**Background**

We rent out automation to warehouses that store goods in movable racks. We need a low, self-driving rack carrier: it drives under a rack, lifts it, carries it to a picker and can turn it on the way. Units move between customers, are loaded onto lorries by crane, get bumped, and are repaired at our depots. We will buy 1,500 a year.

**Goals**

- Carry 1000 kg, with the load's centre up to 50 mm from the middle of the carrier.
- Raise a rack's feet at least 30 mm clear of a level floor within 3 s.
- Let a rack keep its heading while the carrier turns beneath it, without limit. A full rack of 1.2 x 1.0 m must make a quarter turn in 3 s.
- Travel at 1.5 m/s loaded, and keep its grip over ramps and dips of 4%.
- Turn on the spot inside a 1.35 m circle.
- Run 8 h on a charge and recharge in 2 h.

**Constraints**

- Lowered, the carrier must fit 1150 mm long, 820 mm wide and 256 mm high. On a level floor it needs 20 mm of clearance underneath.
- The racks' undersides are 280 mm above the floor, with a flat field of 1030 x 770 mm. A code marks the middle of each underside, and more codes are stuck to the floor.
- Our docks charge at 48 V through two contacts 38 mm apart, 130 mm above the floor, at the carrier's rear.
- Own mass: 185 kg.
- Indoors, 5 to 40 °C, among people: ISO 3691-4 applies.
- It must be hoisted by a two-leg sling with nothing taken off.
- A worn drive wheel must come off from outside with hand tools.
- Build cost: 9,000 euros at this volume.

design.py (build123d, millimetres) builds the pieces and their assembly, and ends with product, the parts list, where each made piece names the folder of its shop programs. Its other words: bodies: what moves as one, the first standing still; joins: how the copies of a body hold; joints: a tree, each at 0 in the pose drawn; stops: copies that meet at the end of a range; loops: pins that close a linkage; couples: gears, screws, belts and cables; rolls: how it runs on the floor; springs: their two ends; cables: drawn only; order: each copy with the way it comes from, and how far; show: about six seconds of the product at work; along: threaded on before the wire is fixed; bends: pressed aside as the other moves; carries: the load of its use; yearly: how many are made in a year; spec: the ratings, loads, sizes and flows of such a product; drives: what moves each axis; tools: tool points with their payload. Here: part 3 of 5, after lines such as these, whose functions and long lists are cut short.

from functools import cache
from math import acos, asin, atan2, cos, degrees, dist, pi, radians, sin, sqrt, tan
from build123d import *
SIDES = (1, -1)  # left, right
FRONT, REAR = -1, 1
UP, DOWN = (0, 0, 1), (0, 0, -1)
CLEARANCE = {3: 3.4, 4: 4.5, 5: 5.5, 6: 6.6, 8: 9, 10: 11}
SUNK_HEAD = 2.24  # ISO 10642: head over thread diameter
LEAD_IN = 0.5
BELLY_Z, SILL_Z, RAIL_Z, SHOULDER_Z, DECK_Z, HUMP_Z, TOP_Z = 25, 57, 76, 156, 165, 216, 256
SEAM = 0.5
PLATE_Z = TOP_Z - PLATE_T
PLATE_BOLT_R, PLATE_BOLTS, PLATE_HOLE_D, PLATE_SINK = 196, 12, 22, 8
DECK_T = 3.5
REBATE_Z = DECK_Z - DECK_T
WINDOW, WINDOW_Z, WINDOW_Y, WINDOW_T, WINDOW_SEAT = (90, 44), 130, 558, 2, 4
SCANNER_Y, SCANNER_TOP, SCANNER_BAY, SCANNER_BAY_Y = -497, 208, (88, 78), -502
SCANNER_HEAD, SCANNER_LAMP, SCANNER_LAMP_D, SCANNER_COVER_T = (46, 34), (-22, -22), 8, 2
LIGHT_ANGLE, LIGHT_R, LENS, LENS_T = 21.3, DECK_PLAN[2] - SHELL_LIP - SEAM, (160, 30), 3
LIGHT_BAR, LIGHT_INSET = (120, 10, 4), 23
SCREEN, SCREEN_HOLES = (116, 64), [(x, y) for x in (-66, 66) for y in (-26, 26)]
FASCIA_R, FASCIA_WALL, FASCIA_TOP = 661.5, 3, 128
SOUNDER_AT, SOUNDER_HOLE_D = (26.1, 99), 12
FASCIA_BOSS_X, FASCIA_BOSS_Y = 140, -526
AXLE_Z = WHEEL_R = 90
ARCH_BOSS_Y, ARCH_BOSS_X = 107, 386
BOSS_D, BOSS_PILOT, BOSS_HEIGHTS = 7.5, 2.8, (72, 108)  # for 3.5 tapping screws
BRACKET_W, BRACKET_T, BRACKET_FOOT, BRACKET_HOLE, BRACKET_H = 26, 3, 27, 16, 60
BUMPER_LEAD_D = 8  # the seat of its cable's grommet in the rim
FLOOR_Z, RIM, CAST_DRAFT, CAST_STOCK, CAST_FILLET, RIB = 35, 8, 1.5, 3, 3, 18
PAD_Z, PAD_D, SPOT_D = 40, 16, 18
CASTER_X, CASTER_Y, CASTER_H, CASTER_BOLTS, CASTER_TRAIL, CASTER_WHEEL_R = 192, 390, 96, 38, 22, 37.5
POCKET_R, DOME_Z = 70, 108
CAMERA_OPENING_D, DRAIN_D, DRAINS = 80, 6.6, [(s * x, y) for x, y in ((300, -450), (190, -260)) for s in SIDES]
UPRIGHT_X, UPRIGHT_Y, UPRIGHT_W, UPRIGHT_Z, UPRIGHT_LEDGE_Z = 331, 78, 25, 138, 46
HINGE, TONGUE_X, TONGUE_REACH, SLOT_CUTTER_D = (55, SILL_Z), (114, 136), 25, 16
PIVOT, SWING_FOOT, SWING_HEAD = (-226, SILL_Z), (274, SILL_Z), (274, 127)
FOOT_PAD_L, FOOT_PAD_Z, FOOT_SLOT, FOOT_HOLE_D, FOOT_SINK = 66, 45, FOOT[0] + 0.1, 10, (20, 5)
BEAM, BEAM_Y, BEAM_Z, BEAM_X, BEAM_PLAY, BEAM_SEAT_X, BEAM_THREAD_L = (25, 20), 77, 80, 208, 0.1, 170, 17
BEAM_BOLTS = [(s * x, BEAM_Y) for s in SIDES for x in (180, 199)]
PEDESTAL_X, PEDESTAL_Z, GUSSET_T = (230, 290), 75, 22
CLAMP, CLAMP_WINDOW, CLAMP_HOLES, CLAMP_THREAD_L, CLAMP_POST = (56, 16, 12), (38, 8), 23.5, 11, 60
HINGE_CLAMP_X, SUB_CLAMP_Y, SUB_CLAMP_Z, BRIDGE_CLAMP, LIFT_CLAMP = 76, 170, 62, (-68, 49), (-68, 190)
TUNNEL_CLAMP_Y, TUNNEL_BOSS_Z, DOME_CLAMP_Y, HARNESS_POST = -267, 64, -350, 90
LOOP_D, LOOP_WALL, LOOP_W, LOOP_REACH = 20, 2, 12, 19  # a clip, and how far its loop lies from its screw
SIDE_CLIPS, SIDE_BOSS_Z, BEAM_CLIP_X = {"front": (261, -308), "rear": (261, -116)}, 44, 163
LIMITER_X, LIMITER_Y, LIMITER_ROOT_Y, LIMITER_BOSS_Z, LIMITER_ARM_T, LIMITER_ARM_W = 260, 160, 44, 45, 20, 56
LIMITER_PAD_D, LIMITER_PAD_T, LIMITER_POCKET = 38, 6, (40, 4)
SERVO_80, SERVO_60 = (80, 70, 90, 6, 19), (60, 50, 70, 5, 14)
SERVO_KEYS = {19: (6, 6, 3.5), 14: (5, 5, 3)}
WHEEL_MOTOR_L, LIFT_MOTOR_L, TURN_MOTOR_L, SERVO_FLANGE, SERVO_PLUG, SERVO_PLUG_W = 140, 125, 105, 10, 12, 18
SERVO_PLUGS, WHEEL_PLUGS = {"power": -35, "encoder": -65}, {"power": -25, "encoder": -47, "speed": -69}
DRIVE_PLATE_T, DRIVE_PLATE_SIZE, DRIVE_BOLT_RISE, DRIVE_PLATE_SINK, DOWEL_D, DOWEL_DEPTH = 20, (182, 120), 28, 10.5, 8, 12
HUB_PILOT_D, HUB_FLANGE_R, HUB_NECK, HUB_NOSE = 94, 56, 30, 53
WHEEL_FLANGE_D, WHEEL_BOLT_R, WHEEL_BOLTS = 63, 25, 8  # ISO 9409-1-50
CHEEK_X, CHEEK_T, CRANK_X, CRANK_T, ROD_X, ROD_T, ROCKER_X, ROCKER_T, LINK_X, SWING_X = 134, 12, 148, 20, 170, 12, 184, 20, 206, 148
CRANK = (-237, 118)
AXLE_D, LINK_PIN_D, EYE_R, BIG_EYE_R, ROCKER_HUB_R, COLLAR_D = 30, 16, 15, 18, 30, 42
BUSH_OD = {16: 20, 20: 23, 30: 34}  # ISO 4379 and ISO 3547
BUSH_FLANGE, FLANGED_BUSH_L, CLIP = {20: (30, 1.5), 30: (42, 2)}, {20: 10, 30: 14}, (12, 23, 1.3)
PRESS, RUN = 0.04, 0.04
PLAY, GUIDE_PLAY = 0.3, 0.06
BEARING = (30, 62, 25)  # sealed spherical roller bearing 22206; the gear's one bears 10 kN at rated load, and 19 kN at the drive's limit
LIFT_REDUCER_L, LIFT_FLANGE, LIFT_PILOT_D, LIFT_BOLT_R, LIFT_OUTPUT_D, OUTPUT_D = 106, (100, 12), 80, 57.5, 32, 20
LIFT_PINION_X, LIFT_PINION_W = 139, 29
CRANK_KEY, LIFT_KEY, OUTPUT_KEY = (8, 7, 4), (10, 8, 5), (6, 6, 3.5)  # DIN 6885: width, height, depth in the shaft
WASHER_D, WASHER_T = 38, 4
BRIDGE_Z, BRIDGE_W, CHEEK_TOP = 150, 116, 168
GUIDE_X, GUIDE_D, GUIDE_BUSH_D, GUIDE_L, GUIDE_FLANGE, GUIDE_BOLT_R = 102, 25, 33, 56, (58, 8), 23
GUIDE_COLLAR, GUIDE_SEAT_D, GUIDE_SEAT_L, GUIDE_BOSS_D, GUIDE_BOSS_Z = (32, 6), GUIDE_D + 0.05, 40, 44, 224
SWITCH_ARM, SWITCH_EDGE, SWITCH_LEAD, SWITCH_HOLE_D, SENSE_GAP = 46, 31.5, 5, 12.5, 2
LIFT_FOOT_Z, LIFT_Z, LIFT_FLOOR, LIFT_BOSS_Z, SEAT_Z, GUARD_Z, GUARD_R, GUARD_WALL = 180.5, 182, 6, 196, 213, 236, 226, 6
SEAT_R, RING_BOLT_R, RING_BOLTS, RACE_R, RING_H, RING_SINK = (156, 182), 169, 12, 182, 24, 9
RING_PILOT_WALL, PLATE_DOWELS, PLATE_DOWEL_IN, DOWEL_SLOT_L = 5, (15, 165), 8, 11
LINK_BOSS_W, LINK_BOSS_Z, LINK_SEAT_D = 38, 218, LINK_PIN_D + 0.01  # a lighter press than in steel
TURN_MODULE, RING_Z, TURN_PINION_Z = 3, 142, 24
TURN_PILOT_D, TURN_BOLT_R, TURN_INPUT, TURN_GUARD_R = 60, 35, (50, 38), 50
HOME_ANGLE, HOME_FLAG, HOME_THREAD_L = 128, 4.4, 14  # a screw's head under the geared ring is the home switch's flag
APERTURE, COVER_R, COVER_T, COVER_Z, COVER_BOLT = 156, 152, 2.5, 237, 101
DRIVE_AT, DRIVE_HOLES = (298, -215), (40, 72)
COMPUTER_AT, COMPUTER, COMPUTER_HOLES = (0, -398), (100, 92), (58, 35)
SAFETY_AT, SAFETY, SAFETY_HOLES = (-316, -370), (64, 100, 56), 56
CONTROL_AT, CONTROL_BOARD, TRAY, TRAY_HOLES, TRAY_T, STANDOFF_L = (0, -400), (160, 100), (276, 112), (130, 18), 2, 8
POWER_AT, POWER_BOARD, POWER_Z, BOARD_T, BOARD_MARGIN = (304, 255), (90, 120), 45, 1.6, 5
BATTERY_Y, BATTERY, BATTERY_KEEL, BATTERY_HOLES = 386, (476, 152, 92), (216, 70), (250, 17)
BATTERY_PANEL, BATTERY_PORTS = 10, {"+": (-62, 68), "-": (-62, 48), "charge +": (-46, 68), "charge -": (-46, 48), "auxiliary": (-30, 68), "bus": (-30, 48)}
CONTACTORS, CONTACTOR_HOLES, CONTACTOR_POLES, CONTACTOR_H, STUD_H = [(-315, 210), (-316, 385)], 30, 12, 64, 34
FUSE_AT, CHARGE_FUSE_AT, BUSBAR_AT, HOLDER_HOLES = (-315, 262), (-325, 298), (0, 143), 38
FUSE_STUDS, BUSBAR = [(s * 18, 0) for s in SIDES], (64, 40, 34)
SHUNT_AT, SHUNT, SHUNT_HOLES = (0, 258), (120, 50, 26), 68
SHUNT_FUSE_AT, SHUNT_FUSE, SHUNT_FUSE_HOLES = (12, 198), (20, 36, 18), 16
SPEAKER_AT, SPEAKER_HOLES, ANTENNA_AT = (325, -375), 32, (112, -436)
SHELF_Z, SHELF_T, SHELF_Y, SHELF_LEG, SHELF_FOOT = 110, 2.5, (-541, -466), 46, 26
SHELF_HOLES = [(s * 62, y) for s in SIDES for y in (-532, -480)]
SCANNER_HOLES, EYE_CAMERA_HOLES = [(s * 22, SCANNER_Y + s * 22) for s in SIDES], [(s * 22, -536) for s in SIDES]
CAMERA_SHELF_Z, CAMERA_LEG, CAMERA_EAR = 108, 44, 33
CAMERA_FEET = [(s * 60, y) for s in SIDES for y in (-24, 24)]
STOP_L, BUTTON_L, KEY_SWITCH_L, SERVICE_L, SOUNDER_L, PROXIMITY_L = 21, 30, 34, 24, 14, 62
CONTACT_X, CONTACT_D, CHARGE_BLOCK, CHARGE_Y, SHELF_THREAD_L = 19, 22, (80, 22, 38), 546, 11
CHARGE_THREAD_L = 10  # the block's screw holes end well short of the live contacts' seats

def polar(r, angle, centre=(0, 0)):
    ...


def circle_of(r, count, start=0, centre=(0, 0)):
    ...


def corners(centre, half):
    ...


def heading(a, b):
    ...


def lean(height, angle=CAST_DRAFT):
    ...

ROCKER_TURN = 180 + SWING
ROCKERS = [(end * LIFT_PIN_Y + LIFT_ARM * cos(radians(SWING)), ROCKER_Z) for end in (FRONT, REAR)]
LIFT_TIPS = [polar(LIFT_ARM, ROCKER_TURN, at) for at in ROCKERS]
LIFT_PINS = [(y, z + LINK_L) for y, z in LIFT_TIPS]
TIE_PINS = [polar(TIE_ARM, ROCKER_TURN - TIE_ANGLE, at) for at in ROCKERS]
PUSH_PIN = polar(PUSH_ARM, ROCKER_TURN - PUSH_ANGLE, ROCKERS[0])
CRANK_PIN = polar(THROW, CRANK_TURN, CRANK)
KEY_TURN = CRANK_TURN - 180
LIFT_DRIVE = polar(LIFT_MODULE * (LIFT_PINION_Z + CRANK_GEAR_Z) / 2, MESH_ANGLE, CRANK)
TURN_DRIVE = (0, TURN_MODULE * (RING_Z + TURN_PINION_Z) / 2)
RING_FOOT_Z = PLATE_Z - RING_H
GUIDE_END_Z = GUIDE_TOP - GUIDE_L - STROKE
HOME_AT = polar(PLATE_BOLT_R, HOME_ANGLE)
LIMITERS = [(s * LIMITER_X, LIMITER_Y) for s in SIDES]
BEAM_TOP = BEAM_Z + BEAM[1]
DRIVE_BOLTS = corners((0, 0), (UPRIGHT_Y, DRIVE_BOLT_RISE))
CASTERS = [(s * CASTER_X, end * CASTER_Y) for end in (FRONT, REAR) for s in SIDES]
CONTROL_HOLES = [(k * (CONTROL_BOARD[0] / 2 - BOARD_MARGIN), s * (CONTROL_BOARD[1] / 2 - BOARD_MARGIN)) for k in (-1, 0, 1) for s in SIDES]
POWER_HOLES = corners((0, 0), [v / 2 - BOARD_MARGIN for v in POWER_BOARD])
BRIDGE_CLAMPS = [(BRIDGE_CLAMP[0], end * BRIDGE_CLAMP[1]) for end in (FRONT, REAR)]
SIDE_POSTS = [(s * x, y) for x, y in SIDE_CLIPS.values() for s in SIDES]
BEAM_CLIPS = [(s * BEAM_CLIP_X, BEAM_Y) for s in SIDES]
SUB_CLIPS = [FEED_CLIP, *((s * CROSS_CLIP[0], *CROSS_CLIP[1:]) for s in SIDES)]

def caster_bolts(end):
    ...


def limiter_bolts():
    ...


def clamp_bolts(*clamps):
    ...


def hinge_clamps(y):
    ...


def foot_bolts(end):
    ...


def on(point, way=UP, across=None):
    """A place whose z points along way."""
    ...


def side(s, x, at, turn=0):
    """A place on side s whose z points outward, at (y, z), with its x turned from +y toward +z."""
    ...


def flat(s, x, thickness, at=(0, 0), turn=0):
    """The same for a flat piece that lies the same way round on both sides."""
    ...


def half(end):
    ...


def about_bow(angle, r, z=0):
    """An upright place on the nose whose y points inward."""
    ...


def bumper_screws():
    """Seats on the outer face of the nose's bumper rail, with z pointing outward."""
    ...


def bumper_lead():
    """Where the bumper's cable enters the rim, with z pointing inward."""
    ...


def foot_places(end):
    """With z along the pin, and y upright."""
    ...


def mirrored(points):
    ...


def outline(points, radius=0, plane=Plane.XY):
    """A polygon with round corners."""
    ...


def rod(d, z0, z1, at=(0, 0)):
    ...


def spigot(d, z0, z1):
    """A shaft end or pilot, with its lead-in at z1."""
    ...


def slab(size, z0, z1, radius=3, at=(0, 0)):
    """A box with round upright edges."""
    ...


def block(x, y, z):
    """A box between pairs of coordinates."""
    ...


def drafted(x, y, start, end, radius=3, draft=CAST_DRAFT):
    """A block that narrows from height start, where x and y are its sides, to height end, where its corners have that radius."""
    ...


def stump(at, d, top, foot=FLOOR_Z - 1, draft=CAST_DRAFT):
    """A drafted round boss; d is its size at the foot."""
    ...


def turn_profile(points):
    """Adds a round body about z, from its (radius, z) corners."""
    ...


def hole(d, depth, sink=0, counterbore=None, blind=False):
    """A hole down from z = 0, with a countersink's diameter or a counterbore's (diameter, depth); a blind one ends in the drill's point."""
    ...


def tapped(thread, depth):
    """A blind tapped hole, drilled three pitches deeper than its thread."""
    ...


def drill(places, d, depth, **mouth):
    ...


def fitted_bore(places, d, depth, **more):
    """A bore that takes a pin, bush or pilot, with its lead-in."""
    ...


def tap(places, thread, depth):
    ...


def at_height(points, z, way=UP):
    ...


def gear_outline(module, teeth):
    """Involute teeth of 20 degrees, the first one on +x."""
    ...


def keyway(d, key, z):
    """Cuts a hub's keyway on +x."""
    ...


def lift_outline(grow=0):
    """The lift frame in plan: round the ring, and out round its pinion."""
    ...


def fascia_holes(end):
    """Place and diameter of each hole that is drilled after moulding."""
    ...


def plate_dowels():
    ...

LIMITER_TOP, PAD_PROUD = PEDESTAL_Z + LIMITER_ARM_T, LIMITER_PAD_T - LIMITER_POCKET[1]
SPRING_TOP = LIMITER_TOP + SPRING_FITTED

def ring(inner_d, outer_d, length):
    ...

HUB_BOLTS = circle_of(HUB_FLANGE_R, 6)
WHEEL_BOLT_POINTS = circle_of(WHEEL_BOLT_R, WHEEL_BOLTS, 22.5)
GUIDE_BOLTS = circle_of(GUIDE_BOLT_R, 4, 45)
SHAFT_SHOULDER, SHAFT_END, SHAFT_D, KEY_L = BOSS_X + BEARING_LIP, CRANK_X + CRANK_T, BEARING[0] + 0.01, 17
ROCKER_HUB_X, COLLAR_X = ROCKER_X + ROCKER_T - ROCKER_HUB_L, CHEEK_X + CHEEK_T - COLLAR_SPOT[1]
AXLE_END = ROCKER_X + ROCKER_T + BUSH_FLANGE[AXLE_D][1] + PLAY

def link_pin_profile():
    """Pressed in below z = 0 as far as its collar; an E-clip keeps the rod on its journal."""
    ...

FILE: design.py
def make_link_pin():
    with BuildPart() as part:
        turn_profile(link_pin_profile())
    return part.part


def make_guide_bush():
    """Its flange lies on z = 0."""
    (d, t), bore, body = GUIDE_FLANGE, GUIDE_D / 2, (GUIDE_BUSH_D - RUN) / 2
    with BuildPart() as part:
        turn_profile([(bore, t - GUIDE_L), (body - LEAD_IN, t - GUIDE_L), (body, t - GUIDE_L + LEAD_IN), (body, 0), (d / 2, 0), (d / 2, t), (bore + LEAD_IN, t), (bore, t - LEAD_IN)])
        drill(at_height(GUIDE_BOLTS, t), CLEARANCE[6], t)
    return part.part


def make_guide_post():
    """From z = 0 up it is pressed into the lift frame, whose boss takes the bending."""
    r, foot, seat, (collar, t) = (GUIDE_D - GUIDE_PLAY) / 2, GUIDE_END_Z - LIFT_Z, GUIDE_SEAT_D / 2, GUIDE_COLLAR
    with BuildPart() as part:
        turn_profile([(0, foot), (r - 1, foot), (r, foot + 1), (r, -t), (collar / 2, -t), (collar / 2, 0), (seat, 0), (seat, GUIDE_SEAT_L - 1), (seat - 1, GUIDE_SEAT_L), (0, GUIDE_SEAT_L)])
    return part.part


TURN_BOLTS = circle_of(TURN_BOLT_R, 4, 45, TURN_DRIVE)
RING_BOLT_POINTS = circle_of(RING_BOLT_R, RING_BOLTS, 15)
LINK_BOSS_X = ROCKER_X + ROCKER_T
GUIDES = [(s * GUIDE_X, 0) for s in SIDES]
RING_PILOT_D, RING_PILOT_Z = 2 * SEAT_R[0] - 2 * RUN, SEAT_Z + CAST_STOCK

@cache
def lift_frame_casting():
    """A tray under the slewing ring: its rim guards the teeth, and its well lets the upper camera see."""
    floor, well = LIFT_Z + LIFT_FLOOR, APERTURE / 2 + 2
    with BuildPart() as part:
        with BuildSketch(Plane.XY.offset(LIFT_FOOT_Z)):
            add(lift_outline())
        extrude(amount=GUARD_Z - LIFT_FOOT_Z, dir=UP, taper=CAST_DRAFT)
        add(Solid.make_loft([lift_outline(-GUARD_WALL - grow).wire().moved(Pos(0, 0, z)) for grow, z in ((lean(GUARD_Z - floor), floor), (0, GUARD_Z))], ruled=True), mode=Mode.SUBTRACT)
        foot = floor - 1
        seat = stump((0, 0), 2 * SEAT_R[1] + 2, RING_PILOT_Z, foot) - stump((0, 0), 2 * (SEAT_R[0] - RING_PILOT_WALL - 1), RING_PILOT_Z, foot, -CAST_DRAFT)
        adds = [seat, drafted((-well - GUARD_WALL, well + GUARD_WALL), (-well - GUARD_WALL, well + GUARD_WALL), foot, GUARD_Z - 8, 8)]
        adds += [stump(at, GUIDE_BOSS_D + 2, GUIDE_BOSS_Z, foot) for at in GUIDES] + [stump(at, 14, COVER_Z, foot) for at in corners((0, 0), (COVER_BOLT, COVER_BOLT))]
        adds += [drafted((COVER_BOLT * sqrt(2), SEAT_R[0]), (-5, 5), foot, SEAT_Z - 3, 1).rotate(Axis.Z, angle) for angle in range(45, 360, 90)]  # webs from the cover's bosses
        adds += [stump(TURN_DRIVE, 2 * TURN_GUARD_R - 6, LIFT_BOSS_Z + 1, foot), stump(HOME_AT, 28, LIFT_BOSS_Z + 1, foot)]
        for s in SIDES:
            for y, z in LIFT_PINS:
                adds.append(drafted((s * 144, s * (LINK_BOSS_X + CAST_STOCK + 1)), (y - LINK_BOSS_W / 2, y + LINK_BOSS_W / 2), LIFT_FOOT_Z, LINK_BOSS_Z) - rod(2 * GUARD_R - GUARD_WALL, 0, TOP_Z))
                adds.append(drafted((RING_BOLT_R, GUARD_R - 3), (-RIB / 2, RIB / 2), foot, SEAT_Z - 3, 1).rotate(Axis.Z, heading((0, 0), (s * ROCKER_X, y))))
        add(adds)
        add(drafted((-well - 1, well + 1), (-well - 1, well + 1), GUARD_Z, LIFT_FOOT_Z, 5), mode=Mode.SUBTRACT)
    return part.part


LIFT_SPOTS = [(TURN_BOLTS, CLEARANCE[5], 11), ([HOME_AT], SWITCH_HOLE_D, 22)]  # places, hole, spot face
LIFT_SEATS = [(GUIDES, 38), ([TURN_DRIVE], 84), ([HOME_AT], 24)]  # spot faces underneath
LIFT_DRAINS = corners((0, 0), (122, 50))
COVER_BOLTS = corners((0, 0), (COVER_BOLT, COVER_BOLT))
RING_THREAD_L, COVER_THREAD_L = 17, 9


def make_lift_frame():
    rise = LIFT_BOSS_Z + 1 - LIFT_Z
    with BuildPart() as part:
        add(lift_frame_casting())
        # The ring's seat, round its pilot
        add(rod(2 * SEAT_R[1] + 4, SEAT_Z, RING_PILOT_Z) - spigot(RING_PILOT_D, SEAT_Z, RING_PILOT_Z), mode=Mode.SUBTRACT)
        add([block((s * LINK_BOSS_X, s * GUARD_R), (y - 22, y + 22), (LIFT_FOOT_Z, GUARD_Z)) for s in SIDES for y, z in LIFT_PINS], mode=Mode.SUBTRACT)
        holes = [tapped(8, RING_THREAD_L).moved(place) for place in at_height(RING_BOLT_POINTS, SEAT_Z)]
        holes += [tapped(3, COVER_THREAD_L).moved(place) for place in at_height(COVER_BOLTS, COVER_Z)]
        holes += [hole(d, rise, counterbore=(spot, 1)).moved(Pos(*at, LIFT_BOSS_Z + 1)) for points, d, spot in LIFT_SPOTS for at in points]
        holes += [hole(LINK_SEAT_D, ROCKER_T + 2, LINK_SEAT_D + 2 * LEAD_IN, blind=True).moved(side(s, LINK_BOSS_X, at)) for s in SIDES for at in LIFT_PINS]
        holes += [hole(DRAIN_D, LIFT_Z + LIFT_FLOOR - LIFT_FOOT_Z).moved(place) for place in at_height(LIFT_DRAINS, LIFT_Z + LIFT_FLOOR)]
        holes += [hole(5, LIFT_Z + LIFT_FLOOR - LIFT_FOOT_Z).moved(place) for place in at_height(clamp_bolts(LIFT_CLAMP), LIFT_Z + LIFT_FLOOR)]
        add([*holes, *(rod(d, LIFT_FOOT_Z, LIFT_Z, at) for points, d in LIFT_SEATS for at in points)], mode=Mode.SUBTRACT)
        fitted_bore(at_height([TURN_DRIVE], LIFT_Z, DOWN), TURN_PILOT_D, rise)
        fitted_bore(at_height(GUIDES, LIFT_Z, DOWN), GUIDE_D, GUIDE_BOSS_Z - LIFT_Z)
    return part.part


TURN_PINION_FOOT, TURN_PINION_H, TURN_PINION_HUB_D, TURN_PINION_SINK = 204, 35, 36, 9
TURN_PINION_TEETH = RING_FOOT_Z - 1 - TURN_PINION_FOOT


def make_turn_pinion():
    teeth = TURN_PINION_TEETH
    with BuildPart() as part:
        extrude(Pos(0, 0, teeth) * gear_outline(TURN_MODULE, TURN_PINION_Z), TURN_PINION_H - teeth, dir=UP)
        add(rod(TURN_PINION_HUB_D, 0, teeth))
        drill(at_height([(0, 0)], TURN_PINION_H), OUTPUT_D, TURN_PINION_H, counterbore=(WASHER_D + 2, TURN_PINION_SINK))
        keyway(OUTPUT_D, OUTPUT_KEY, (0, TURN_PINION_H))
    return part.part


# ---- Brackets, trays and boards

def strip_section(points, thickness):
    """The section of a strip that is bent at right angles along points on its middle line, to an inner radius of one thickness."""
    runs = [heading(a, b) for a, b in zip(points, points[1:])]
    turns = [0, *(round(sin(radians(b - a))) for a, b in zip(runs, runs[1:])), 0]
    rim = []
    for hand in SIDES:
        corners_ = [polar(hand * thickness / 2 * sqrt(1 + t * t), run + 90 + 45 * t, p) for p, run, t in zip(points, runs[:1] + runs, turns)]
        rim += [(p, abs(t) * thickness * (1.5 - hand * t / 2)) for p, t in zip(corners_, turns)][::hand]
    with BuildSketch(Plane.XZ) as sketch:
        with BuildLine():
            FilletPolyline(*(p for p, r in rim), radius=[r for p, r in rim], close=True)
        make_face()
    return sketch.sketch


def hat_line(leg, top, foot, t):
    """Middle line of a hat section whose feet lie on z = 0; leg is the inner half width."""
    return mirrored([(leg + t + foot, t / 2), (leg + t / 2, t / 2), (leg + t / 2, top - t / 2)])


# Each bent bracket: middle line, thickness, width in y, and holes as (leg of the line, x, y, z, diameter)
COVER_BRACKET = ([(BRACKET_FOOT, BRACKET_T / 2), (BRACKET_T / 2, BRACKET_T / 2), (BRACKET_T / 2, BRACKET_H)], BRACKET_T, (-BRACKET_W / 2, BRACKET_W / 2),
                 [(0, BRACKET_HOLE, 0, 0, CLEARANCE[5]), *((1, 0, 0, z - SILL_Z, 4) for z in BOSS_HEIGHTS)])
NOSE_BRACKET = (hat_line(SHELF_LEG, SHELF_Z - PAD_Z, SHELF_FOOT - 4, SHELF_T), SHELF_T, SHELF_Y,
                [*((0 if x > 0 else 4, x, y, 0, CLEARANCE[5]) for x, y in SHELF_HOLES), *((2, x, y, SHELF_Z - PAD_Z, CLEARANCE[4]) for x, y in SCANNER_HOLES + EYE_CAMERA_HOLES)])
CAMERA_BRACKET = (hat_line(CAMERA_LEG, CAMERA_SHELF_Z - PAD_Z, SHELF_FOOT - 4, SHELF_T), SHELF_T, (-40, 40),
                  [*((0 if x > 0 else 4, x, y, 0, CLEARANCE[5]) for x, y in CAMERA_FEET), *((2, 0, s * CAMERA_EAR, CAMERA_SHELF_Z - PAD_Z, CLEARANCE[4]) for s in SIDES)])


def bracket(line, thickness, width, holes):
    with BuildPart() as part:
        extrude(Pos(0, width[0], 0) * strip_section(line, thickness), width[1] - width[0], dir=(0, 1, 0))
        for leg, x, y, z, d in holes:
            add(rod(d, -2 * thickness, 2 * thickness).moved(on((x, y, z), (1, 0, 0) if leg % 2 else UP)), mode=Mode.SUBTRACT)
    return part.part


def make_cover_bracket():
    return bracket(*COVER_BRACKET)


def make_nose_bracket():
    return bracket(*NOSE_BRACKET)


def make_camera_bracket():
    return bracket(*CAMERA_BRACKET)


TRAY_POINTS = corners((0, -CASTER_Y - CONTROL_AT[1]), TRAY_HOLES)


def panel(size, radius, holes, thickness):
    with BuildPart() as part:
        with BuildSketch():
            RectangleRounded(*size, radius)
            for at, d in holes:
                with Locations(at):
                    Circle(d / 2, mode=Mode.SUBTRACT)
        extrude(amount=thickness)
    return part.part


def make_board_tray():
    return panel(TRAY, 6, [*((p, CLEARANCE[4]) for p in TRAY_POINTS), *((p, 4.2) for p in CONTROL_HOLES)], TRAY_T)


def make_control_board():
    return panel(CONTROL_BOARD, 3, [(p, 3.2) for p in CONTROL_HOLES], BOARD_T)


def make_power_board():
    return panel(POWER_BOARD, 3, [(p, 3.2) for p in POWER_HOLES], BOARD_T)


CONTACT_RISE, CONTACT_HEAD, CONTACT_STEM, CONTACT_STUD, CONTACT_NUT, LUG_EYE_T = WINDOW_Z - SHELF_Z, 4, (12, 12), (8, 40), (13, 6.8), 2


def charge_block_threads():
    return [on((x, 0, -CHARGE_Y - y), (0, -1, 0)) for x, y in EYE_CAMERA_HOLES]


def make_charge_block():
    """Its face is z = 0; it stands on y = 0."""
    w, t, h = CHARGE_BLOCK
    with BuildPart() as part:
        add(slab((w, h), -t, 0, 4, (0, h / 2)))
        drill(at_height([(s * CONTACT_X, CONTACT_RISE) for s in SIDES], 0), CLEARANCE[8], t, counterbore=(CONTACT_STEM[0] + 0.1, CONTACT_STEM[1] + SEAM))
        tap(charge_block_threads(), 4, CHARGE_THREAD_L)
    return part.part


def make_charge_contact():
    """Its stud runs through the block; one nut holds it, and a second clamps the lug against the first."""
    (d, length), (thread, end), r = CONTACT_STEM, CONTACT_STUD, CONTACT_D / 2
    with BuildPart() as part:
        turn_profile([(0, -end), (thread / 2 - 1, -end), (thread / 2, 1 - end), (thread / 2, -length), (d / 2 - LEAD_IN, -length), (d / 2, LEAD_IN - length), (d / 2, 0), (r, 0),
                      (r, CONTACT_HEAD - 1), (r - 1, CONTACT_HEAD), (0, CONTACT_HEAD)])
    return part.part



def servo_holes(frame):
    return circle_of(frame[2] / 2, 4, 45)


def servo_case(frame, length, plugs=SERVO_PLUGS):
    """Flange at z = 0; its plugs stand on +y. The corners are relieved for the screws and their driver."""
    size, pilot, _, screw, shaft = frame
    with BuildPart() as part:
        add([slab((size, size), -SERVO_FLANGE, 0, 6), spigot(pilot - RUN, 0, 3)])
        with BuildSketch(Plane.XY.offset(-SERVO_FLANGE)):
            Rectangle(size, size)
            with Locations(corners((0, 0), (size / 2, size / 2))):
                RectangleRounded(*[size - frame[2] / sqrt(2) + 2 * screw + 1] * 2, screw, mode=Mode.SUBTRACT)
        extrude(amount=SERVO_FLANGE - length)
        add([Solid.make_box(SERVO_PLUG_W, SERVO_PLUG, SERVO_PLUG_W, Plane((-SERVO_PLUG_W / 2, size / 2, z - SERVO_PLUG_W / 2))) for z in plugs.values()])
        add([rod(shaft + 1.1, 25 - length, 3), rod(size / 2 + 1, 44 - length, -15)], mode=Mode.SUBTRACT)
        drill(at_height(servo_holes(frame), 0), CLEARANCE[screw], SERVO_FLANGE)
    return part.part


def shaft_key(d, key, z0, z1):
    """A key that stands in its shaft, on +x."""
    width, height, depth = key
    return slab((width - 0.02, z1 - z0), d / 2 - depth - 1, d / 2 + height - depth, width / 2 - 0.1).moved(on((0, 0, (z0 + z1) / 2), (1, 0, 0), (0, 1, 0)))


def servo_rotor(frame, length):
    shaft = frame[4]
    with BuildPart() as part:
        add([spigot(shaft, 3, 26), rod(shaft + 1, 25.2 - length, 3), rod(frame[0] / 2, 44.2 - length, -15.2), shaft_key(shaft, SERVO_KEYS[shaft], 6, 24)])
    return part.part


def adapter(frame):
    """Adds a reducer's motor flange, from z = 0 up."""
    add(slab((frame[0], frame[0]), 0, 12, 6))
    add([rod(frame[1], 0, 4), rod(0.4 * frame[0] + 0.1, 0, 10), rod(frame[0] / 2 + 0.1, 10, 34)], mode=Mode.SUBTRACT)
    drill(at_height(servo_holes(frame), 12), frame[3], 12)


def reducer_input(frame):
    """The keyed hub that carries the sun wheel."""
    with BuildPart() as part:
        add([rod(0.4 * frame[0], 4.5, 11), rod(frame[0] / 2, 10.1, 33.9)])
        add(rod(frame[4], 0, 28), mode=Mode.SUBTRACT)
        keyway(frame[4], SERVO_KEYS[frame[4]], (0, 28))
    return part.part


def make_hub_reducer():
    nose = HUB_NECK + HUB_NOSE - 6
    with BuildPart() as part:
        add([rod(76, 12, HUB_NECK - 10), rod(2 * HUB_FLANGE_R + 14, HUB_NECK - 10, HUB_NECK) & block((-70, 70), (-56, 56), (0, HUB_NECK)), spigot(HUB_PILOT_D - RUN, HUB_NECK, nose)])
        adapter(SERVO_80)
        add([rod(WHEEL_FLANGE_D + RUN, 34, nose), rod(76.1, 44, 62)], mode=Mode.SUBTRACT)
        drill(at_height(HUB_BOLTS, HUB_NECK), 6, 10)
    return part.part


def make_hub_flange():
    with BuildPart() as part:
        add([spigot(WHEEL_FLANGE_D - RUN, 34.2, HUB_NECK + HUB_NOSE), rod(76, 44.1, 61.9)])
        tap(at_height(WHEEL_BOLT_POINTS, HUB_NECK + HUB_NOSE), 6, 12)
    return part.part


def output_shaft(d, key, face, shoulder, end):
    """Adds a reducer's keyed output shaft."""
    add([rod(round(d) + 8, face, shoulder), spigot(d, shoulder, end), shaft_key(round(d), key, shoulder + 1, end - 1)])


def make_lift_reducer():
    face, (size, t) = LIFT_REDUCER_L, LIFT_FLANGE
    with BuildPart() as part:
        add([rod(76, 12, 24), rod(92, 24, face - t), slab((size, size), face - t, face, 12), spigot(LIFT_PILOT_D - RUN, face, face + 4)])
        adapter(SERVO_80)
        add([rod(LIFT_OUTPUT_D + 8.1, 34, face + 4), rod(70.1, 34, face - 20)], mode=Mode.SUBTRACT)
        drill(at_height(circle_of(LIFT_BOLT_R, 4, 45), face), 8, t)
    return part.part


def make_lift_output():
    shoulder = LIFT_REDUCER_L + LIFT_PINION_X - CHEEK_X
    with BuildPart() as part:
        add(rod(70, 34.2, LIFT_REDUCER_L - 20.1))
        output_shaft(LIFT_OUTPUT_D, LIFT_KEY, LIFT_REDUCER_L - 21, shoulder, shoulder + LIFT_PINION_W)
    return part.part


TURN_SHAFT_END = TURN_PINION_FOOT + TURN_PINION_H - TURN_PINION_SINK - SEAM - LIFT_Z
TURN_MOTOR = on((0, -TURN_INPUT[0] - 10, -TURN_INPUT[1]), (0, 1, 0), (0, 0, -1))


def make_turn_reducer():
    """Output face at z = 0; the motor comes in from -y."""
    with BuildPart() as inlet:
        add(rod(54, 12, 40))
        adapter(SERVO_60)
    with BuildPart() as part:
        add([rod(80, -26, 0), spigot(TURN_PILOT_D - RUN, 0, 4), slab((60, 60), -TURN_INPUT[1] - 30, -26, 6), inlet.part.moved(TURN_MOTOR)])
        add([rod(28.1, -60, 4), rod(52.1, -60, -8), rod(30.1, 10, 34).moved(TURN_MOTOR)], mode=Mode.SUBTRACT)
        tap(at_height(circle_of(TURN_BOLT_R, 4, 45), 0), 5, 14)
    return part.part


def make_turn_output():
    shoulder = TURN_PINION_FOOT - LIFT_Z
    with BuildPart() as part:
        add(rod(52, -59.9, -8.1))
        output_shaft(OUTPUT_D - 0.02, OUTPUT_KEY, -9, shoulder, TURN_SHAFT_END)
        tap([on((0, 0, TURN_SHAFT_END))], 8, 15)
    return part.part


def race(gap):
    """The line between a slewing ring's two parts, from the bottom up, with its four-point raceway."""
    return [(RACE_R + gap + out, z) for out, z in ((0, RING_FOOT_Z + 6), (4, RING_FOOT_Z + 10), (0, RING_FOOT_Z + 14))]


def make_inner_ring():
    top = SEAT_Z + RING_H
    with BuildPart() as part:
        turn_profile([(SEAT_R[0], SEAT_Z), (RACE_R, SEAT_Z), *race(0), (RACE_R, top), (SEAT_R[0], top)])
        drill(at_height(RING_BOLT_POINTS, top), CLEARANCE[8], RING_H, counterbore=(15, RING_SINK))
    return part.part


def make_geared_ring():
    with BuildPart() as part:
        extrude(Pos(0, 0, RING_FOOT_Z) * gear_outline(TURN_MODULE, RING_Z), RING_H - 2, dir=UP)
        add(rod(2 * PLATE_BOLT_R + 20, PLATE_Z - 2, PLATE_Z))
        revolve(outline([(0, RING_FOOT_Z), (RACE_R + 0.1, RING_FOOT_Z), *race(0.1), (RACE_R + 0.1, PLATE_Z), (0, PLATE_Z)], plane=Plane.XZ), Axis.Z, mode=Mode.SUBTRACT)
        drill(at_height(circle_of(PLATE_BOLT_R, PLATE_BOLTS), PLATE_Z), 10, RING_H)
        fitted_bore(at_height(plate_dowels(), PLATE_Z), DOWEL_D, 2 * DOWEL_DEPTH - PLATE_DOWEL_IN)
        tap(at_height([HOME_AT], RING_FOOT_Z, DOWN), 8, HOME_THREAD_L)
    return part.part


def make_caster_plate():
    with BuildPart() as part:
        add([slab((98, 98), CASTER_H - 9, CASTER_H, 12), rod(56, 82.5, CASTER_H - 9), rod(64, 79.5, 82.5)])
        drill(at_height(corners((0, 0), (CASTER_BOLTS, CASTER_BOLTS)), CASTER_H), 8, 9)
    return part.part


def make_caster_fork():
    with BuildPart() as part:
        turn_profile([(0, 76.5), (38, 76.5), (38, CASTER_H - 9.1), (28.05, CASTER_H - 9.1), (28.05, 82.6), (32.05, 82.6), (32.05, 79.4), (0, 79.4)])
        extrude(outline([(-30, 77), (CASTER_TRAIL - 12, 24), (CASTER_TRAIL + 12, 24), (36, 77)], plane=Plane.YZ), 6, both=True)
        drill([side(1, 6, (CASTER_TRAIL, CASTER_WHEEL_R))], 12.1, 12)
    return part.part


def make_caster_wheels():
    r = CASTER_WHEEL_R
    with BuildPart() as part:
        turn_profile([(z, x) for x, z in mirrored([(26, 0), (26, r - 12), (29, r - 10), (29, r - 3), (26, r), (9, r), (6.2, r - 3), (6.2, 6)])])
    return part.part


def unit(solids, holes=(), d=0, top=0, depth=0):
    """A bought unit from plain solids, with its fixing holes."""
    with BuildPart() as part:
        add(solids)
        if holes:
            drill(at_height(holes, top), d, depth)
    return part.part


EAR_T, SOCKET_D, SOCKET_L = 4, 9, 4
LEFT, RIGHT, AHEAD, BEHIND = (1, 0, 0), (-1, 0, 0), (0, -1, 0), (0, 1, 0)
# Where the sockets stand on the units, with z along the cable
BATTERY_SOCKETS = {name: on((-BATTERY[0] / 2 - BATTERY_PANEL, y, z), RIGHT) for name, (y, z) in BATTERY_PORTS.items()}
COMPUTER_SOCKETS = {**{f"{hand} {k}": on((way[0] * COMPUTER[0] / 2, y, 20), way) for hand, way in (("left", LEFT), ("right", RIGHT)) for k, y in enumerate((-22, 0, 22), 1)},
                    **{f"front {k}": on((x, -COMPUTER[1] / 2, 20), AHEAD) for k, x in enumerate((-24, 0, 24), 1)}}
SCANNER_SOCKETS = {"supply": on((-14, 30, 30), BEHIND), "data": on((30, 0, 18), LEFT)}
SAFETY_SOCKETS = {name: on((x, 14 * k - 42, SAFETY[2]), UP) for x, names in (
    (-16, ("key 1", "front stop", "front bumper", "rear bumper", "rear stop", "main coil", "release")),
    (16, ("key 2", "scanner", "control", "left drive", "left speed", "right speed", "right drive"))) for k, name in enumerate(names)}
BUSBAR_SOCKETS = {**{f"feed {pole}": on((-BUSBAR[0] / 2, y, 22), RIGHT) for pole, y in (("+", -10), ("-", 10))},
                  **{name: on((x, BUSBAR[1] / 2, z), BEHIND) for name, x, z in (("left +", 24, 26), ("left -", 8, 26), ("right -", -8, 26), ("right +", -24, 26), ("shunt +", SHUNT_FUSE_AT[0], 10), ("shunt -", -SHUNT_FUSE_AT[0], 10))}}
SHUNT_SOCKETS = {name: on((x, -SHUNT[1] / 2, 10), AHEAD) for name, x in (("+", SHUNT_FUSE_AT[0]), ("-", -SHUNT_FUSE_AT[0]), ("contact in", -38), ("contact out", -52))}
SHUNT_FUSE_SOCKETS = {name: on((0, way[1] * SHUNT_FUSE[1] / 2, 10), way) for name, way in (("fuse in", AHEAD), ("fuse out", BEHIND))}
DEPTH_SOCKET, CODE_SOCKET, SCREEN_SOCKET = on((-39, 0, 18), RIGHT), on((12, 26, 16), BEHIND), on((71, 0, -5), LEFT)


def sockets(*places, d=SOCKET_D):
    return [rod(d, -1, SOCKET_L).moved(place) for place in places]


def make_battery():
    """Its underside lies on the caster pockets at z = 0, and its keel hangs between them."""
    (w, l, h), (keel, drop) = BATTERY, BATTERY_KEEL
    solids = [slab((w, l), 0, h, 8), slab((keel, l), -drop, 0, 8), slab((2 * BATTERY_HOLES[0] + 18, 56), 0, EAR_T, 6), block((-w / 2 - BATTERY_PANEL, 8 - w / 2), (-72, -23), (38, 78))]
    return unit(solids + sockets(*BATTERY_SOCKETS.values(), d=13), corners((0, 0), BATTERY_HOLES), CLEARANCE[6], EAR_T, EAR_T)


DRIVE_PLUGS = {"+": (12, 48), "-": (32, 48), "wheel power": (-30, 48), "wheel encoder": (-14, 22), "second power": (-22, -12), "second encoder": (-22, -44), "bus": (22, -44), "safety": (0, -44)}
DRIVE_H = 46


def make_servo_drive():
    solids = [slab((96, 158), 0, EAR_T), slab((92, 128), EAR_T, DRIVE_H - 8), *(slab((18, 14), DRIVE_H - 8, DRIVE_H, 1, at) for at in DRIVE_PLUGS.values())]
    solids += [block((x - 1, x + 1), (-30, 34), (DRIVE_H - 8, DRIVE_H - 2)) for x in range(4, 44, 6)]
    return unit(solids, corners((0, 0), DRIVE_HOLES), CLEARANCE[4], EAR_T, EAR_T)


def make_computer():
    solids = [slab((128, 84), 0, EAR_T), slab(COMPUTER, 0, 32), *(block((x - 1.5, x + 1.5), (-40, 40), (32, 44)) for x in range(-42, 43, 12))]
    return unit(solids + sockets(*COMPUTER_SOCKETS.values()), corners((0, 0), COMPUTER_HOLES), CLEARANCE[4], EAR_T, EAR_T)


def make_contactor():
    solids = [slab((72, 16), 0, EAR_T), rod(46, 0, 54), *(rod(14, 54, CONTACTOR_H, (0, s * CONTACTOR_POLES)) for s in SIDES), block((-6, 6), (20, 32), (30, 42))]
    return unit(solids, [(s * CONTACTOR_HOLES, 0) for s in SIDES], CLEARANCE[4], EAR_T, EAR_T)


def holder(studs):
    solids = [slab((88, 24), 0, EAR_T), slab((64, 28), 0, 24), *(rod(11, 24, STUD_H, at) for at in studs)]
    return unit(solids, [(s * HOLDER_HOLES, 0) for s in SIDES], CLEARANCE[4], EAR_T, EAR_T)


def make_busbar():
    solids = [slab((88, 24), 0, EAR_T), slab(BUSBAR[:2], 0, BUSBAR[2]), *sockets(*BUSBAR_SOCKETS.values(), d=13)]
    return unit(solids, [(s * HOLDER_HOLES, 0) for s in SIDES], CLEARANCE[4], EAR_T, EAR_T)


def make_shunt():
    w, l, h = SHUNT
    solids = [slab((2 * SHUNT_HOLES + 14, 24), 0, EAR_T), slab((w, l), 0, h - 6), *(block((4 - w / 2, w / 2 - 4), (y - 1, y + 1), (h - 6, h)) for y in range(-20, 21, 8))]
    return unit(solids + sockets(*SHUNT_SOCKETS.values()), [(s * SHUNT_HOLES, 0) for s in SIDES], CLEARANCE[4], EAR_T, EAR_T)


def make_shunt_fuse():
    solids = [slab((2 * SHUNT_FUSE_HOLES + 10, 14), 0, EAR_T), slab(SHUNT_FUSE[:2], 0, SHUNT_FUSE[2]), *sockets(*SHUNT_FUSE_SOCKETS.values())]
    return unit(solids, [(s * SHUNT_FUSE_HOLES, 0) for s in SIDES], CLEARANCE[4], EAR_T, EAR_T)


def make_safety_controller():
    solids = [slab((40, 2 * SAFETY_HOLES + 12), 0, EAR_T), slab(SAFETY[:2], 0, SAFETY[2]), *sockets(*SAFETY_SOCKETS.values())]
    return unit(solids, [(0, s * SAFETY_HOLES) for s in SIDES], CLEARANCE[4], EAR_T, EAR_T)


def make_speaker():
    with BuildPart() as part:
        add([slab((16, 76), 0, EAR_T), rod(52, 0, 30)])
        add(Solid.make_cone(8, 22, 8, Plane.XY.offset(22)), mode=Mode.SUBTRACT)
        drill(at_height([(0, s * SPEAKER_HOLES) for s in SIDES], EAR_T), CLEARANCE[4], EAR_T)
    return part.part


def make_scanner():
    base, top, (foot, tip) = REBATE_Z - SHELF_Z, SCANNER_TOP - SHELF_Z, SCANNER_HEAD
    with BuildPart() as part:
        add([slab((60, 60), 0, base, 5), Solid.make_cone(foot / 2, tip / 2, top - base - 3, Plane.XY.offset(base)), rod(tip + 1, top - 3, top), rod(SCANNER_LAMP_D, base, base + 7, SCANNER_LAMP)])
        add(sockets(*SCANNER_SOCKETS.values()))
        tap(at_height([(x, y - SCANNER_Y) for x, y in SCANNER_HOLES], 0, DOWN), 4, SHELF_THREAD_L)
    return part.part


def make_depth_camera():
    with BuildPart() as part:
        add([slab((78, 16), 0, 36), *sockets(DEPTH_SOCKET)])
        drill([on((x, -8, WINDOW_Z - SHELF_Z), (0, -1, 0)) for x in (-26, 0, 26)], 12, 2)
        tap(at_height([(x, 0) for x, y in EYE_CAMERA_HOLES], 0, DOWN), 4, SHELF_THREAD_L)
    return part.part


def make_code_camera():
    solids = [slab((40, 78), 0, EAR_T), slab((52, 52), 0, 26, 6), rod(22, 26, 38), ring(32, 50, 8).moved(Pos(0, 0, 26)), *sockets(CODE_SOCKET)]
    return unit(solids, [(0, s * CAMERA_EAR) for s in SIDES], CLEARANCE[4], EAR_T, EAR_T)


def make_touchscreen():
    with BuildPart() as part:
        add([slab((142, 76), -10, 0), slab(SCREEN, 0, DECK_T - SEAM, 4), *sockets(SCREEN_SOCKET)])
        drill(at_height(SCREEN_HOLES, 0), 3, 8)
    return part.part


def panel_switch(d, length, head):
    """A switch for a round hole: its head's (radius, z) corners stand on z = 0."""
    with BuildPart() as part:
        turn_profile([(0, -length), (d / 2, -length), (d / 2, 0), *head, (0, head[-1][1])])
    return part.part


def make_stop_button():
    return panel_switch(16, STOP_L, [(11, 0), (11, 6), (17.5, 8), (18, 14), (16, 17.5), (9, 19.5)])


def make_key():
    return panel_switch(19, BUTTON_L, [(11, 0), (11, 0.6), (9.5, 2), (8, 2), (8, 1.4)])


def make_key_switch():
    """Its key is taken out for running; the flat head lies deeper behind the bumper's face than the shell does."""
    with BuildPart() as part:
        add(panel_switch(19, KEY_SWITCH_L, [(12, 0), (12, 2), (10.5, 3)]))
        add(slab((2, 8), -9, 3, 0.5), mode=Mode.SUBTRACT)
    return part.part


def make_service_socket():
    return panel_switch(19, SERVICE_L, [(12, 0), (12, 2), (10.5, 2), (10.5, 4)])


def make_sounder():
    with BuildPart() as part:
        add([rod(22, -SOUNDER_L, 0), ring(9, SOUNDER_HOLE_D - 0.2, 1.5)])
    return part.part


def make_proximity_switch():
    """Its face is z = 0."""
    return unit([rod(12, -55, 0), rod(9, -PROXIMITY_L, -55)])


def make_light_bar():
    return slab(LIGHT_BAR[:2], -LIGHT_BAR[2], 0, 2)


# ---- Standard parts

LUG_REACH = 24


def make_cable_lug():
    """Its barrel points along +y."""
    return unit([ring(8.4, 15, LUG_EYE_T), block((-4.5, 4.5), (5, 14), (0, LUG_EYE_T)), rod(8, 12, LUG_REACH).moved(on((0, 0, LUG_EYE_T / 2), BEHIND))])


def make_cable_clamp():
    (w, l, h), (inner, gap) = CLAMP, CLAMP_WINDOW
    with BuildPart() as part:
        add(slab((w, l), 0, h, 2))
        add(block((-inner / 2, inner / 2), (-l, l), ((h - gap) / 2, (h + gap) / 2)), mode=Mode.SUBTRACT)
        drill(at_height(clamp_bolts((0, 0)), h), CLEARANCE[5], h)
    return part.part


def make_cable_clip():
    """Its screw is the origin; the loop lies toward +x, and runs along y."""
    outer = LOOP_D / 2 + LOOP_WALL
    with BuildPart() as part:
        with BuildSketch(Plane.XZ):
            add(outline([(-LOOP_W / 2, 0), (LOOP_REACH, 0), (LOOP_REACH, LOOP_WALL), (-LOOP_W / 2, LOOP_WALL)]))
            with Locations((LOOP_REACH, outer)):
                Circle(outer)
                Circle(LOOP_D / 2, mode=Mode.SUBTRACT)
        extrude(amount=LOOP_W / 2, both=True)
        drill(at_height([(0, 0)], LOOP_WALL), CLEARANCE[5], LOOP_WALL)
    return part.part


def make_grommet():
    return unit([ring(3.4, BUMPER_LEAD_D + 0.2, RIM - SEAM).moved(Pos(0, 0, SEAM)), ring(3.4, 11, 1.5).moved(Pos(0, 0, RIM))])


def hexagon(across, z0, z1):
    return Solid.extrude(outline(circle_of(across / sqrt(3), 6)).face().moved(Pos(0, 0, z0)), (0, 0, z1 - z0))


CAP_HEADS = {3: (5.5, 2.5), 4: (7, 3), 5: (8.5, 4), 6: (10, 5), 8: (13, 6), 10: (16, 8)}
BUTTON_HEADS = {3: (5.7, 2), 4: (7.6, 2.5), 5: (9.5, 3), 6: (10.5, 4), 8: (14, 5), 10: (17.5, 6)}


@cache
def screw(name):
    """A screw by its standard name; z = 0 is the face that bears, or the top of a countersunk head."""
    kind, size = name.split()
    d, length = (float(v) for v in size.lstrip("M").split("x"))
    r = d / 2
    if kind == "ISO4762":
        (head, key), top = CAP_HEADS[d], d
        section = [(r, 0), (head / 2, 0), (head / 2, 0.9 * d), (head / 2 - 0.1 * d, d)]
    elif kind == "ISO7380":
        (head, key), top = BUTTON_HEADS[d], 0.55 * d
        section = [(r, 0), (head / 2, 0), (head / 2, 0.1 * d), (0.4 * head, 0.35 * d), (0.65 * key, top)]
    elif kind == "ISO10642":
        key, top = BUTTON_HEADS[d][1], 0
        section = [(r, r - SUNK_HEAD * r), (SUNK_HEAD * r, 0)]
    elif kind == "ISO4026":
        key, top, section = r, 0, [(r, 0)]
    else:
        key, top, section = 0.6 * d, 0.8 * d, [(r, 0), (0.94 * d, 0), (0.94 * d, 0.5 * d), (0.65 * d, 0.8 * d)]
    with BuildPart() as part:
        turn_profile([(0, -length), (0.8 * r, -length), (r, 0.2 * r - length), *section, (0, top)])
        add(hexagon(key, top - 0.4 * d, top), mode=Mode.SUBTRACT)
    return part.part


FLANGE_SCREW = (8, 25, 17.8)  # ISO 7380-2: thread, length, flange


def make_flange_screw():
    d, length, flange = FLANGE_SCREW
    return unit([screw(f"ISO7380 M{d}x{length}"), rod(flange, 0, 1)])


def nut(d, across, height):
    with BuildPart() as part:
        add(hexagon(across, 0, height))
        add(rod(d, 0, height), mode=Mode.SUBTRACT)
    return part.part


def make_camera_nut():
    return unit([nut(4, 7, 3.2), ring(4, 6.2, 1.8).moved(Pos(0, 0, 3.2))])

def hex_post(length):
    """A spacer with an M5 stud below z = 0 and an M5 hole on top."""
    with BuildPart() as part:
        add([hexagon(10, 0, length), rod(5, -8, 0)])
        tap([on((0, 0, length))], 5, 12)
    return part.part


def flanged_bush(d):
    """The flange lies on z = 0, and the sleeve runs down."""
    return unit([ring(d, *BUSH_FLANGE[d]), ring(d, BUSH_OD[d] + 0.02, FLANGED_BUSH_L[d]).moved(Pos(0, 0, -FLANGED_BUSH_L[d]))])


def make_e_clip():
    """Open toward +x."""
    groove, outer, t = CLIP
    with BuildPart() as part:
        add(ring(groove, outer, t))
        add(block((0, outer), (-0.45 * groove, 0.45 * groove), (0, t)), mode=Mode.SUBTRACT)
    return part.part


def make_crank_key():
    return slab((CRANK_KEY[0] - 0.02, KEY_L - 0.2), 0, CRANK_KEY[1], CRANK_KEY[0] / 2 - 0.05)


def make_rod_bush():
    return ring(LINK_PIN_D, BUSH_OD[LINK_PIN_D] + 0.02, ROD_T)


def bearing_ring(way):
    """The outer (1) or inner (-1) half of a roller bearing, parted along its raceway."""
    bore, outer, width = BEARING
    middle, edge = (bore + outer) / 4 + way * 0.03, (outer if way > 0 else bore) / 2
    with BuildPart() as part:
        turn_profile([(edge, 0), *((middle + out, z) for out, z in ((-3, 0), (-3, 4), (0, width / 2), (-3, width - 4), (-3, width))), (edge, width)])
    return part.part


def make_dowel():
    r, length = DOWEL_D / 2, 2 * DOWEL_DEPTH
    with BuildPart() as part:
        turn_profile([(0, 0), (0.8 * r, 0), (r, 0.2 * r), (r, length - 0.2 * r), (0.8 * r, length), (0, length)])
    return part.part


def make_antenna():
    return unit([Solid.make_cone(15, 13, 12)])


# ---- Where the copies stand: for each piece, its places on each body

MAIN, SUB, CARRIER, LIFT, PLATE = "main frame", "sub frame", "carrier", "lift frame", "plate"
ENDS, HANDS = {MAIN: FRONT, SUB: REAR}, {"left": 1, "right": -1}
CASTER_NAMES = [f"{end} {hand}" for end in ("front", "rear") for hand in HANDS]
CORNERS = {f"{end} {hand}": (k, s) for k, end in enumerate(("front", "rear")) for hand, s in HANDS.items()}
HERE = Location()


def at_ends(places):
    """Places of the nose, at both ends."""
    return {body: [half(end) * place for place in places] for body, end in ENDS.items()}


def axle(s, x):
    return half(-s) * side(1, x, (0, AXLE_Z))


def on_wheels(body, x, places=(HERE,)):
    """Places about the wheels' axis; body is "wheel" or "rotor", or None for the frame."""
    both = {hand: [axle(s, x) * place for place in places] for hand, s in HANDS.items()}
    return {f"{hand} {body}": found for hand, found in both.items()} if body else {MAIN: both["left"] + both["right"]}


def within(outer, inner):
    """Places that go with each copy of another piece."""
    return {body: [a * b for a in places for b in inner] for body, places in outer.items()}


def merged(*groups):
    return {body: [place for group in groups for place in group.get(body, [])] for group in groups for body in group}


def fixings(at, half_spacing, z):
    return at_height(corners(at, half_spacing), z)


def rods(kind, x, ends):
    """Rods of one kind; ends gives each body's side and its two pins."""
    return {f"{name} {kind}": [flat(s, x, ROD_T, a, heading(a, b))] for name, (s, a, b) in ends.items()}


def motor_screws(frame):
    return at_height(servo_holes(frame), -SERVO_FLANGE, DOWN)


LIFT_UNIT = side(1, CHEEK_X - LIFT_REDUCER_L, LIFT_DRIVE)  # its sockets stand on top
TURN_UNIT = Pos(*TURN_DRIVE, LIFT_Z)
CRANK_AXIS = side(1, 0, CRANK, KEY_TURN)
FEET = {body: foot_places(end) for body, end in ENDS.items()}
HARNESS_CLAMPS = {**{f"{hand} tunnel": Pos(s * HINGE_CLAMP_X, TUNNEL_CLAMP_Y, TUNNEL_BOSS_Z + HARNESS_POST) for hand, s in HANDS.items()},
                  **{f"{hand} dome": on((s * CASTER_X, DOME_CLAMP_Y, DOME_Z), UP, (0, s, 0)) for hand, s in HANDS.items()}}
CLAMPS = {MAIN: [*at_height(hinge_clamps(BEAM_Y), BEAM_TOP), *HARNESS_CLAMPS.values()], SUB: at_height(hinge_clamps(SUB_CLAMP_Y), SUB_CLAMP_Z),
          CARRIER: [on((*at, BRIDGE_Z), DOWN, (1, 0, 0)) for at in BRIDGE_CLAMPS], LIFT: [on((*LIFT_CLAMP, LIFT_FOOT_Z - CLAMP_POST), DOWN, (1, 0, 0))]}
HARNESS_CLIPS = {MAIN: {**{f"{hand} {end}": on((s * x, y, SIDE_BOSS_Z + HARNESS_POST), UP, (s, 0, 0)) for end, (x, y) in SIDE_CLIPS.items() for hand, s in HANDS.items()},
                        **{f"{hand} beam": on((*at, BEAM_TOP), UP, AHEAD) for hand, at in zip(HANDS, BEAM_CLIPS)}},
                 SUB: {name: on(at, UP, way) for name, at, way in zip(("feed", "left cross", "right cross"), SUB_CLIPS, (AHEAD, BEHIND, BEHIND))}}
CLIPS = {body: list(places.values()) for body, places in HARNESS_CLIPS.items()}
SHELF_UNDER, CAMERA_UNDER = SHELF_Z - SHELF_T, CAMERA_SHELF_Z - SHELF_T
CHARGE_FACE = half(REAR) * on((0, -CHARGE_Y, SHELF_Z), (0, -1, 0), (1, 0, 0))
CONTACTS = [CHARGE_FACE * Pos(s * CONTACT_X, CONTACT_RISE) for s in SIDES]
KEY_PLACES = [place for place, d in fascia_holes(FRONT)[1:-1]]
MAIN_SWITCH, RELEASE_SWITCH, SERVICE_SOCKET = (half(REAR) * place for place, d in fascia_holes(REAR)[1:])
BEHIND_FASCIA = on((0, 0, -FASCIA_WALL - 0.1), DOWN)
FASCIA_BRACKETS = at_ends([on((s * FASCIA_BOSS_X, FASCIA_BOSS_Y, SILL_Z), UP, (0, 1, 0)) for s in SIDES])
ARCH_BRACKETS = at_ends([on((s * ARCH_BOSS_X, -ARCH_BOSS_Y, SILL_Z), UP, (-s, 0, 0)) for s in SIDES])
BRACKET_SCREWS = [on((BRACKET_T, 0, z - SILL_Z), (1, 0, 0)) for z in BOSS_HEIGHTS]
PUSH_RODS = rods("push rod", ROD_X, {hand: (s, CRANK_PIN, PUSH_PIN) for hand, s in HANDS.items()})
TIE_RODS = rods("tie rod", ROD_X, {hand: (s, *TIE_PINS) for hand, s in HANDS.items()})
LIFT_LINKS = rods("link", LINK_X, {name: (s, LIFT_TIPS[k], LIFT_PINS[k]) for name, (k, s) in CORNERS.items()})
SWING_LINKS = rods("swing link", SWING_X, {hand: (s, SWING_HEAD, SWING_FOOT) for hand, s in HANDS.items()})
ROCKER_PLACES = {f"{name} rocker": [flat(s, ROCKER_X, ROCKER_T, ROCKERS[k], ROCKER_TURN)] for name, (k, s) in CORNERS.items()}
ROCKER_HUBS = {f"{name} rocker": [side(s, ROCKER_HUB_X, ROCKERS[k])] for name, (k, s) in CORNERS.items()}
COLLARS = {CARRIER: [side(s, COLLAR_X, at, 130) for at in ROCKERS for s in SIDES]}
LINK_PINS = merged(
    {CARRIER: [side(s, CHEEK_X + CHEEK_T, SWING_HEAD, -90) for s in SIDES], "crank": [side(s, SHAFT_END, CRANK_PIN, -90) for s in SIDES]},
    {f"{name} rocker": [side(s, LINK_BOSS_X, LIFT_TIPS[k], 90), *(side(-s, -ROCKER_X, at, -90) for at in (TIE_PINS[k], PUSH_PIN)[:2 - k])] for name, (k, s) in CORNERS.items()},
    {LIFT: [side(s, LINK_BOSS_X, at, -90) for at in LIFT_PINS for s in SIDES]})
END_WASHERS = {CARRIER: [side(s, AXLE_END, at) for at in ROCKERS for s in SIDES], "turn pinion": [Pos(*TURN_DRIVE, TURN_PINION_FOOT + TURN_PINION_H - TURN_PINION_SINK)]}
STOP_BUTTONS = at_ends([fascia_holes(FRONT)[0][0]])
LIGHTS = [about_bow(s * LIGHT_ANGLE, LIGHT_R, REBATE_Z) for s in SIDES]
STUD_ENDS = [place * on((0, 0, -CHARGE_BLOCK[1]), DOWN, (-1, 0, 0)) for place in CONTACTS]

PLACES = {
    # Chassis
    "Main frame": {MAIN: [HERE]},
    "Sub frame": {SUB: [HERE]},
    "Caster plate": {body: [Pos(s * CASTER_X, end * CASTER_Y) for s in SIDES] for body, end in ENDS.items()},
    "Caster fork": {f"{name} fork": [Pos(*at)] for name, at in zip(CASTER_NAMES, CASTERS)},
    "Caster wheels": {f"{name} caster": [side(1, x, (y + CASTER_TRAIL, CASTER_WHEEL_R))] for name, (x, y) in zip(CASTER_NAMES, CASTERS)},
    "Caster screw": {body: at_height(caster_bolts(end), DOME_Z) for body, end in ENDS.items()},
    "Bumper rail": at_ends([HERE]),
    "Bumper": at_ends([HERE]),
    "Bumper screw": at_ends(bumper_screws()),
    "Grommet": at_ends([bumper_lead()]),
    "Flanged bush": {SUB: [side(s * way, way * x, HINGE) for s in SIDES for way, x in zip((-1, 1), TONGUE_X)], CARRIER: [side(-s, -CHEEK_X, PIVOT) for s in SIDES],
                     **{f"{hand} swing link": [side(s, SWING_X + ROD_T, SWING_FOOT)] for hand, s in HANDS.items()}},
    "Pin foot": FEET,
    "Pin foot screw": {body: at_height(foot_bolts(end), BELLY_Z + FOOT_SINK[1], DOWN) for body, end in ENDS.items()},
    "Hinge pin": {MAIN: FEET[MAIN][:2]},
    "Pivot pin": {body: places[-2:] for body, places in FEET.items()},
    "Axle beam": {MAIN: [Pos(0, BEAM_Y, BEAM_Z)]},
    "Beam screw": {MAIN: at_height(BEAM_BOLTS, BEAM_TOP)},
    "Cable clamp": CLAMPS,
    "Clamp screw": within(CLAMPS, at_height(clamp_bolts((0, 0)), CLAMP[2])),
    "Clamp post": {LIFT: at_height(clamp_bolts(LIFT_CLAMP), LIFT_FOOT_Z, DOWN)},
    "Harness post": {MAIN: [*at_height(clamp_bolts(*hinge_clamps(TUNNEL_CLAMP_Y)), TUNNEL_BOSS_Z), *at_height(SIDE_POSTS, SIDE_BOSS_Z)]},
    "Cable clip": CLIPS,
    "Clip screw": within(CLIPS, [Pos(0, 0, LOOP_WALL)]),
    "Limiter arm": {MAIN: [Pos(*at, PEDESTAL_Z) for at in LIMITERS]},
    "Limiter arm screw": {MAIN: at_height(limiter_bolts(), LIMITER_TOP)},
    "Limiter pad": {MAIN: [Pos(*at, z) for at in LIMITERS for z in (PEDESTAL_Z - PAD_PROUD, LIMITER_TOP - LIMITER_POCKET[1])]},
    "Limiter post": {SUB: at_height(LIMITERS, LIMITER_BOSS_Z)},
    "Limiter spring": {SUB: at_height(LIMITERS, LIMITER_TOP)},
    "Limiter cap": {SUB: at_height(LIMITERS, SPRING_TOP, DOWN)},
    "Limiter screw": {SUB: at_height(LIMITERS, SPRING_TOP + WASHER_T)},
    # Drive units
    "Drive plate": on_wheels(None, UPRIGHT_X),
    "Drive plate screw": on_wheels(None, UPRIGHT_X + DRIVE_PLATE_T - DRIVE_PLATE_SINK, at_height(DRIVE_BOLTS, 0)),
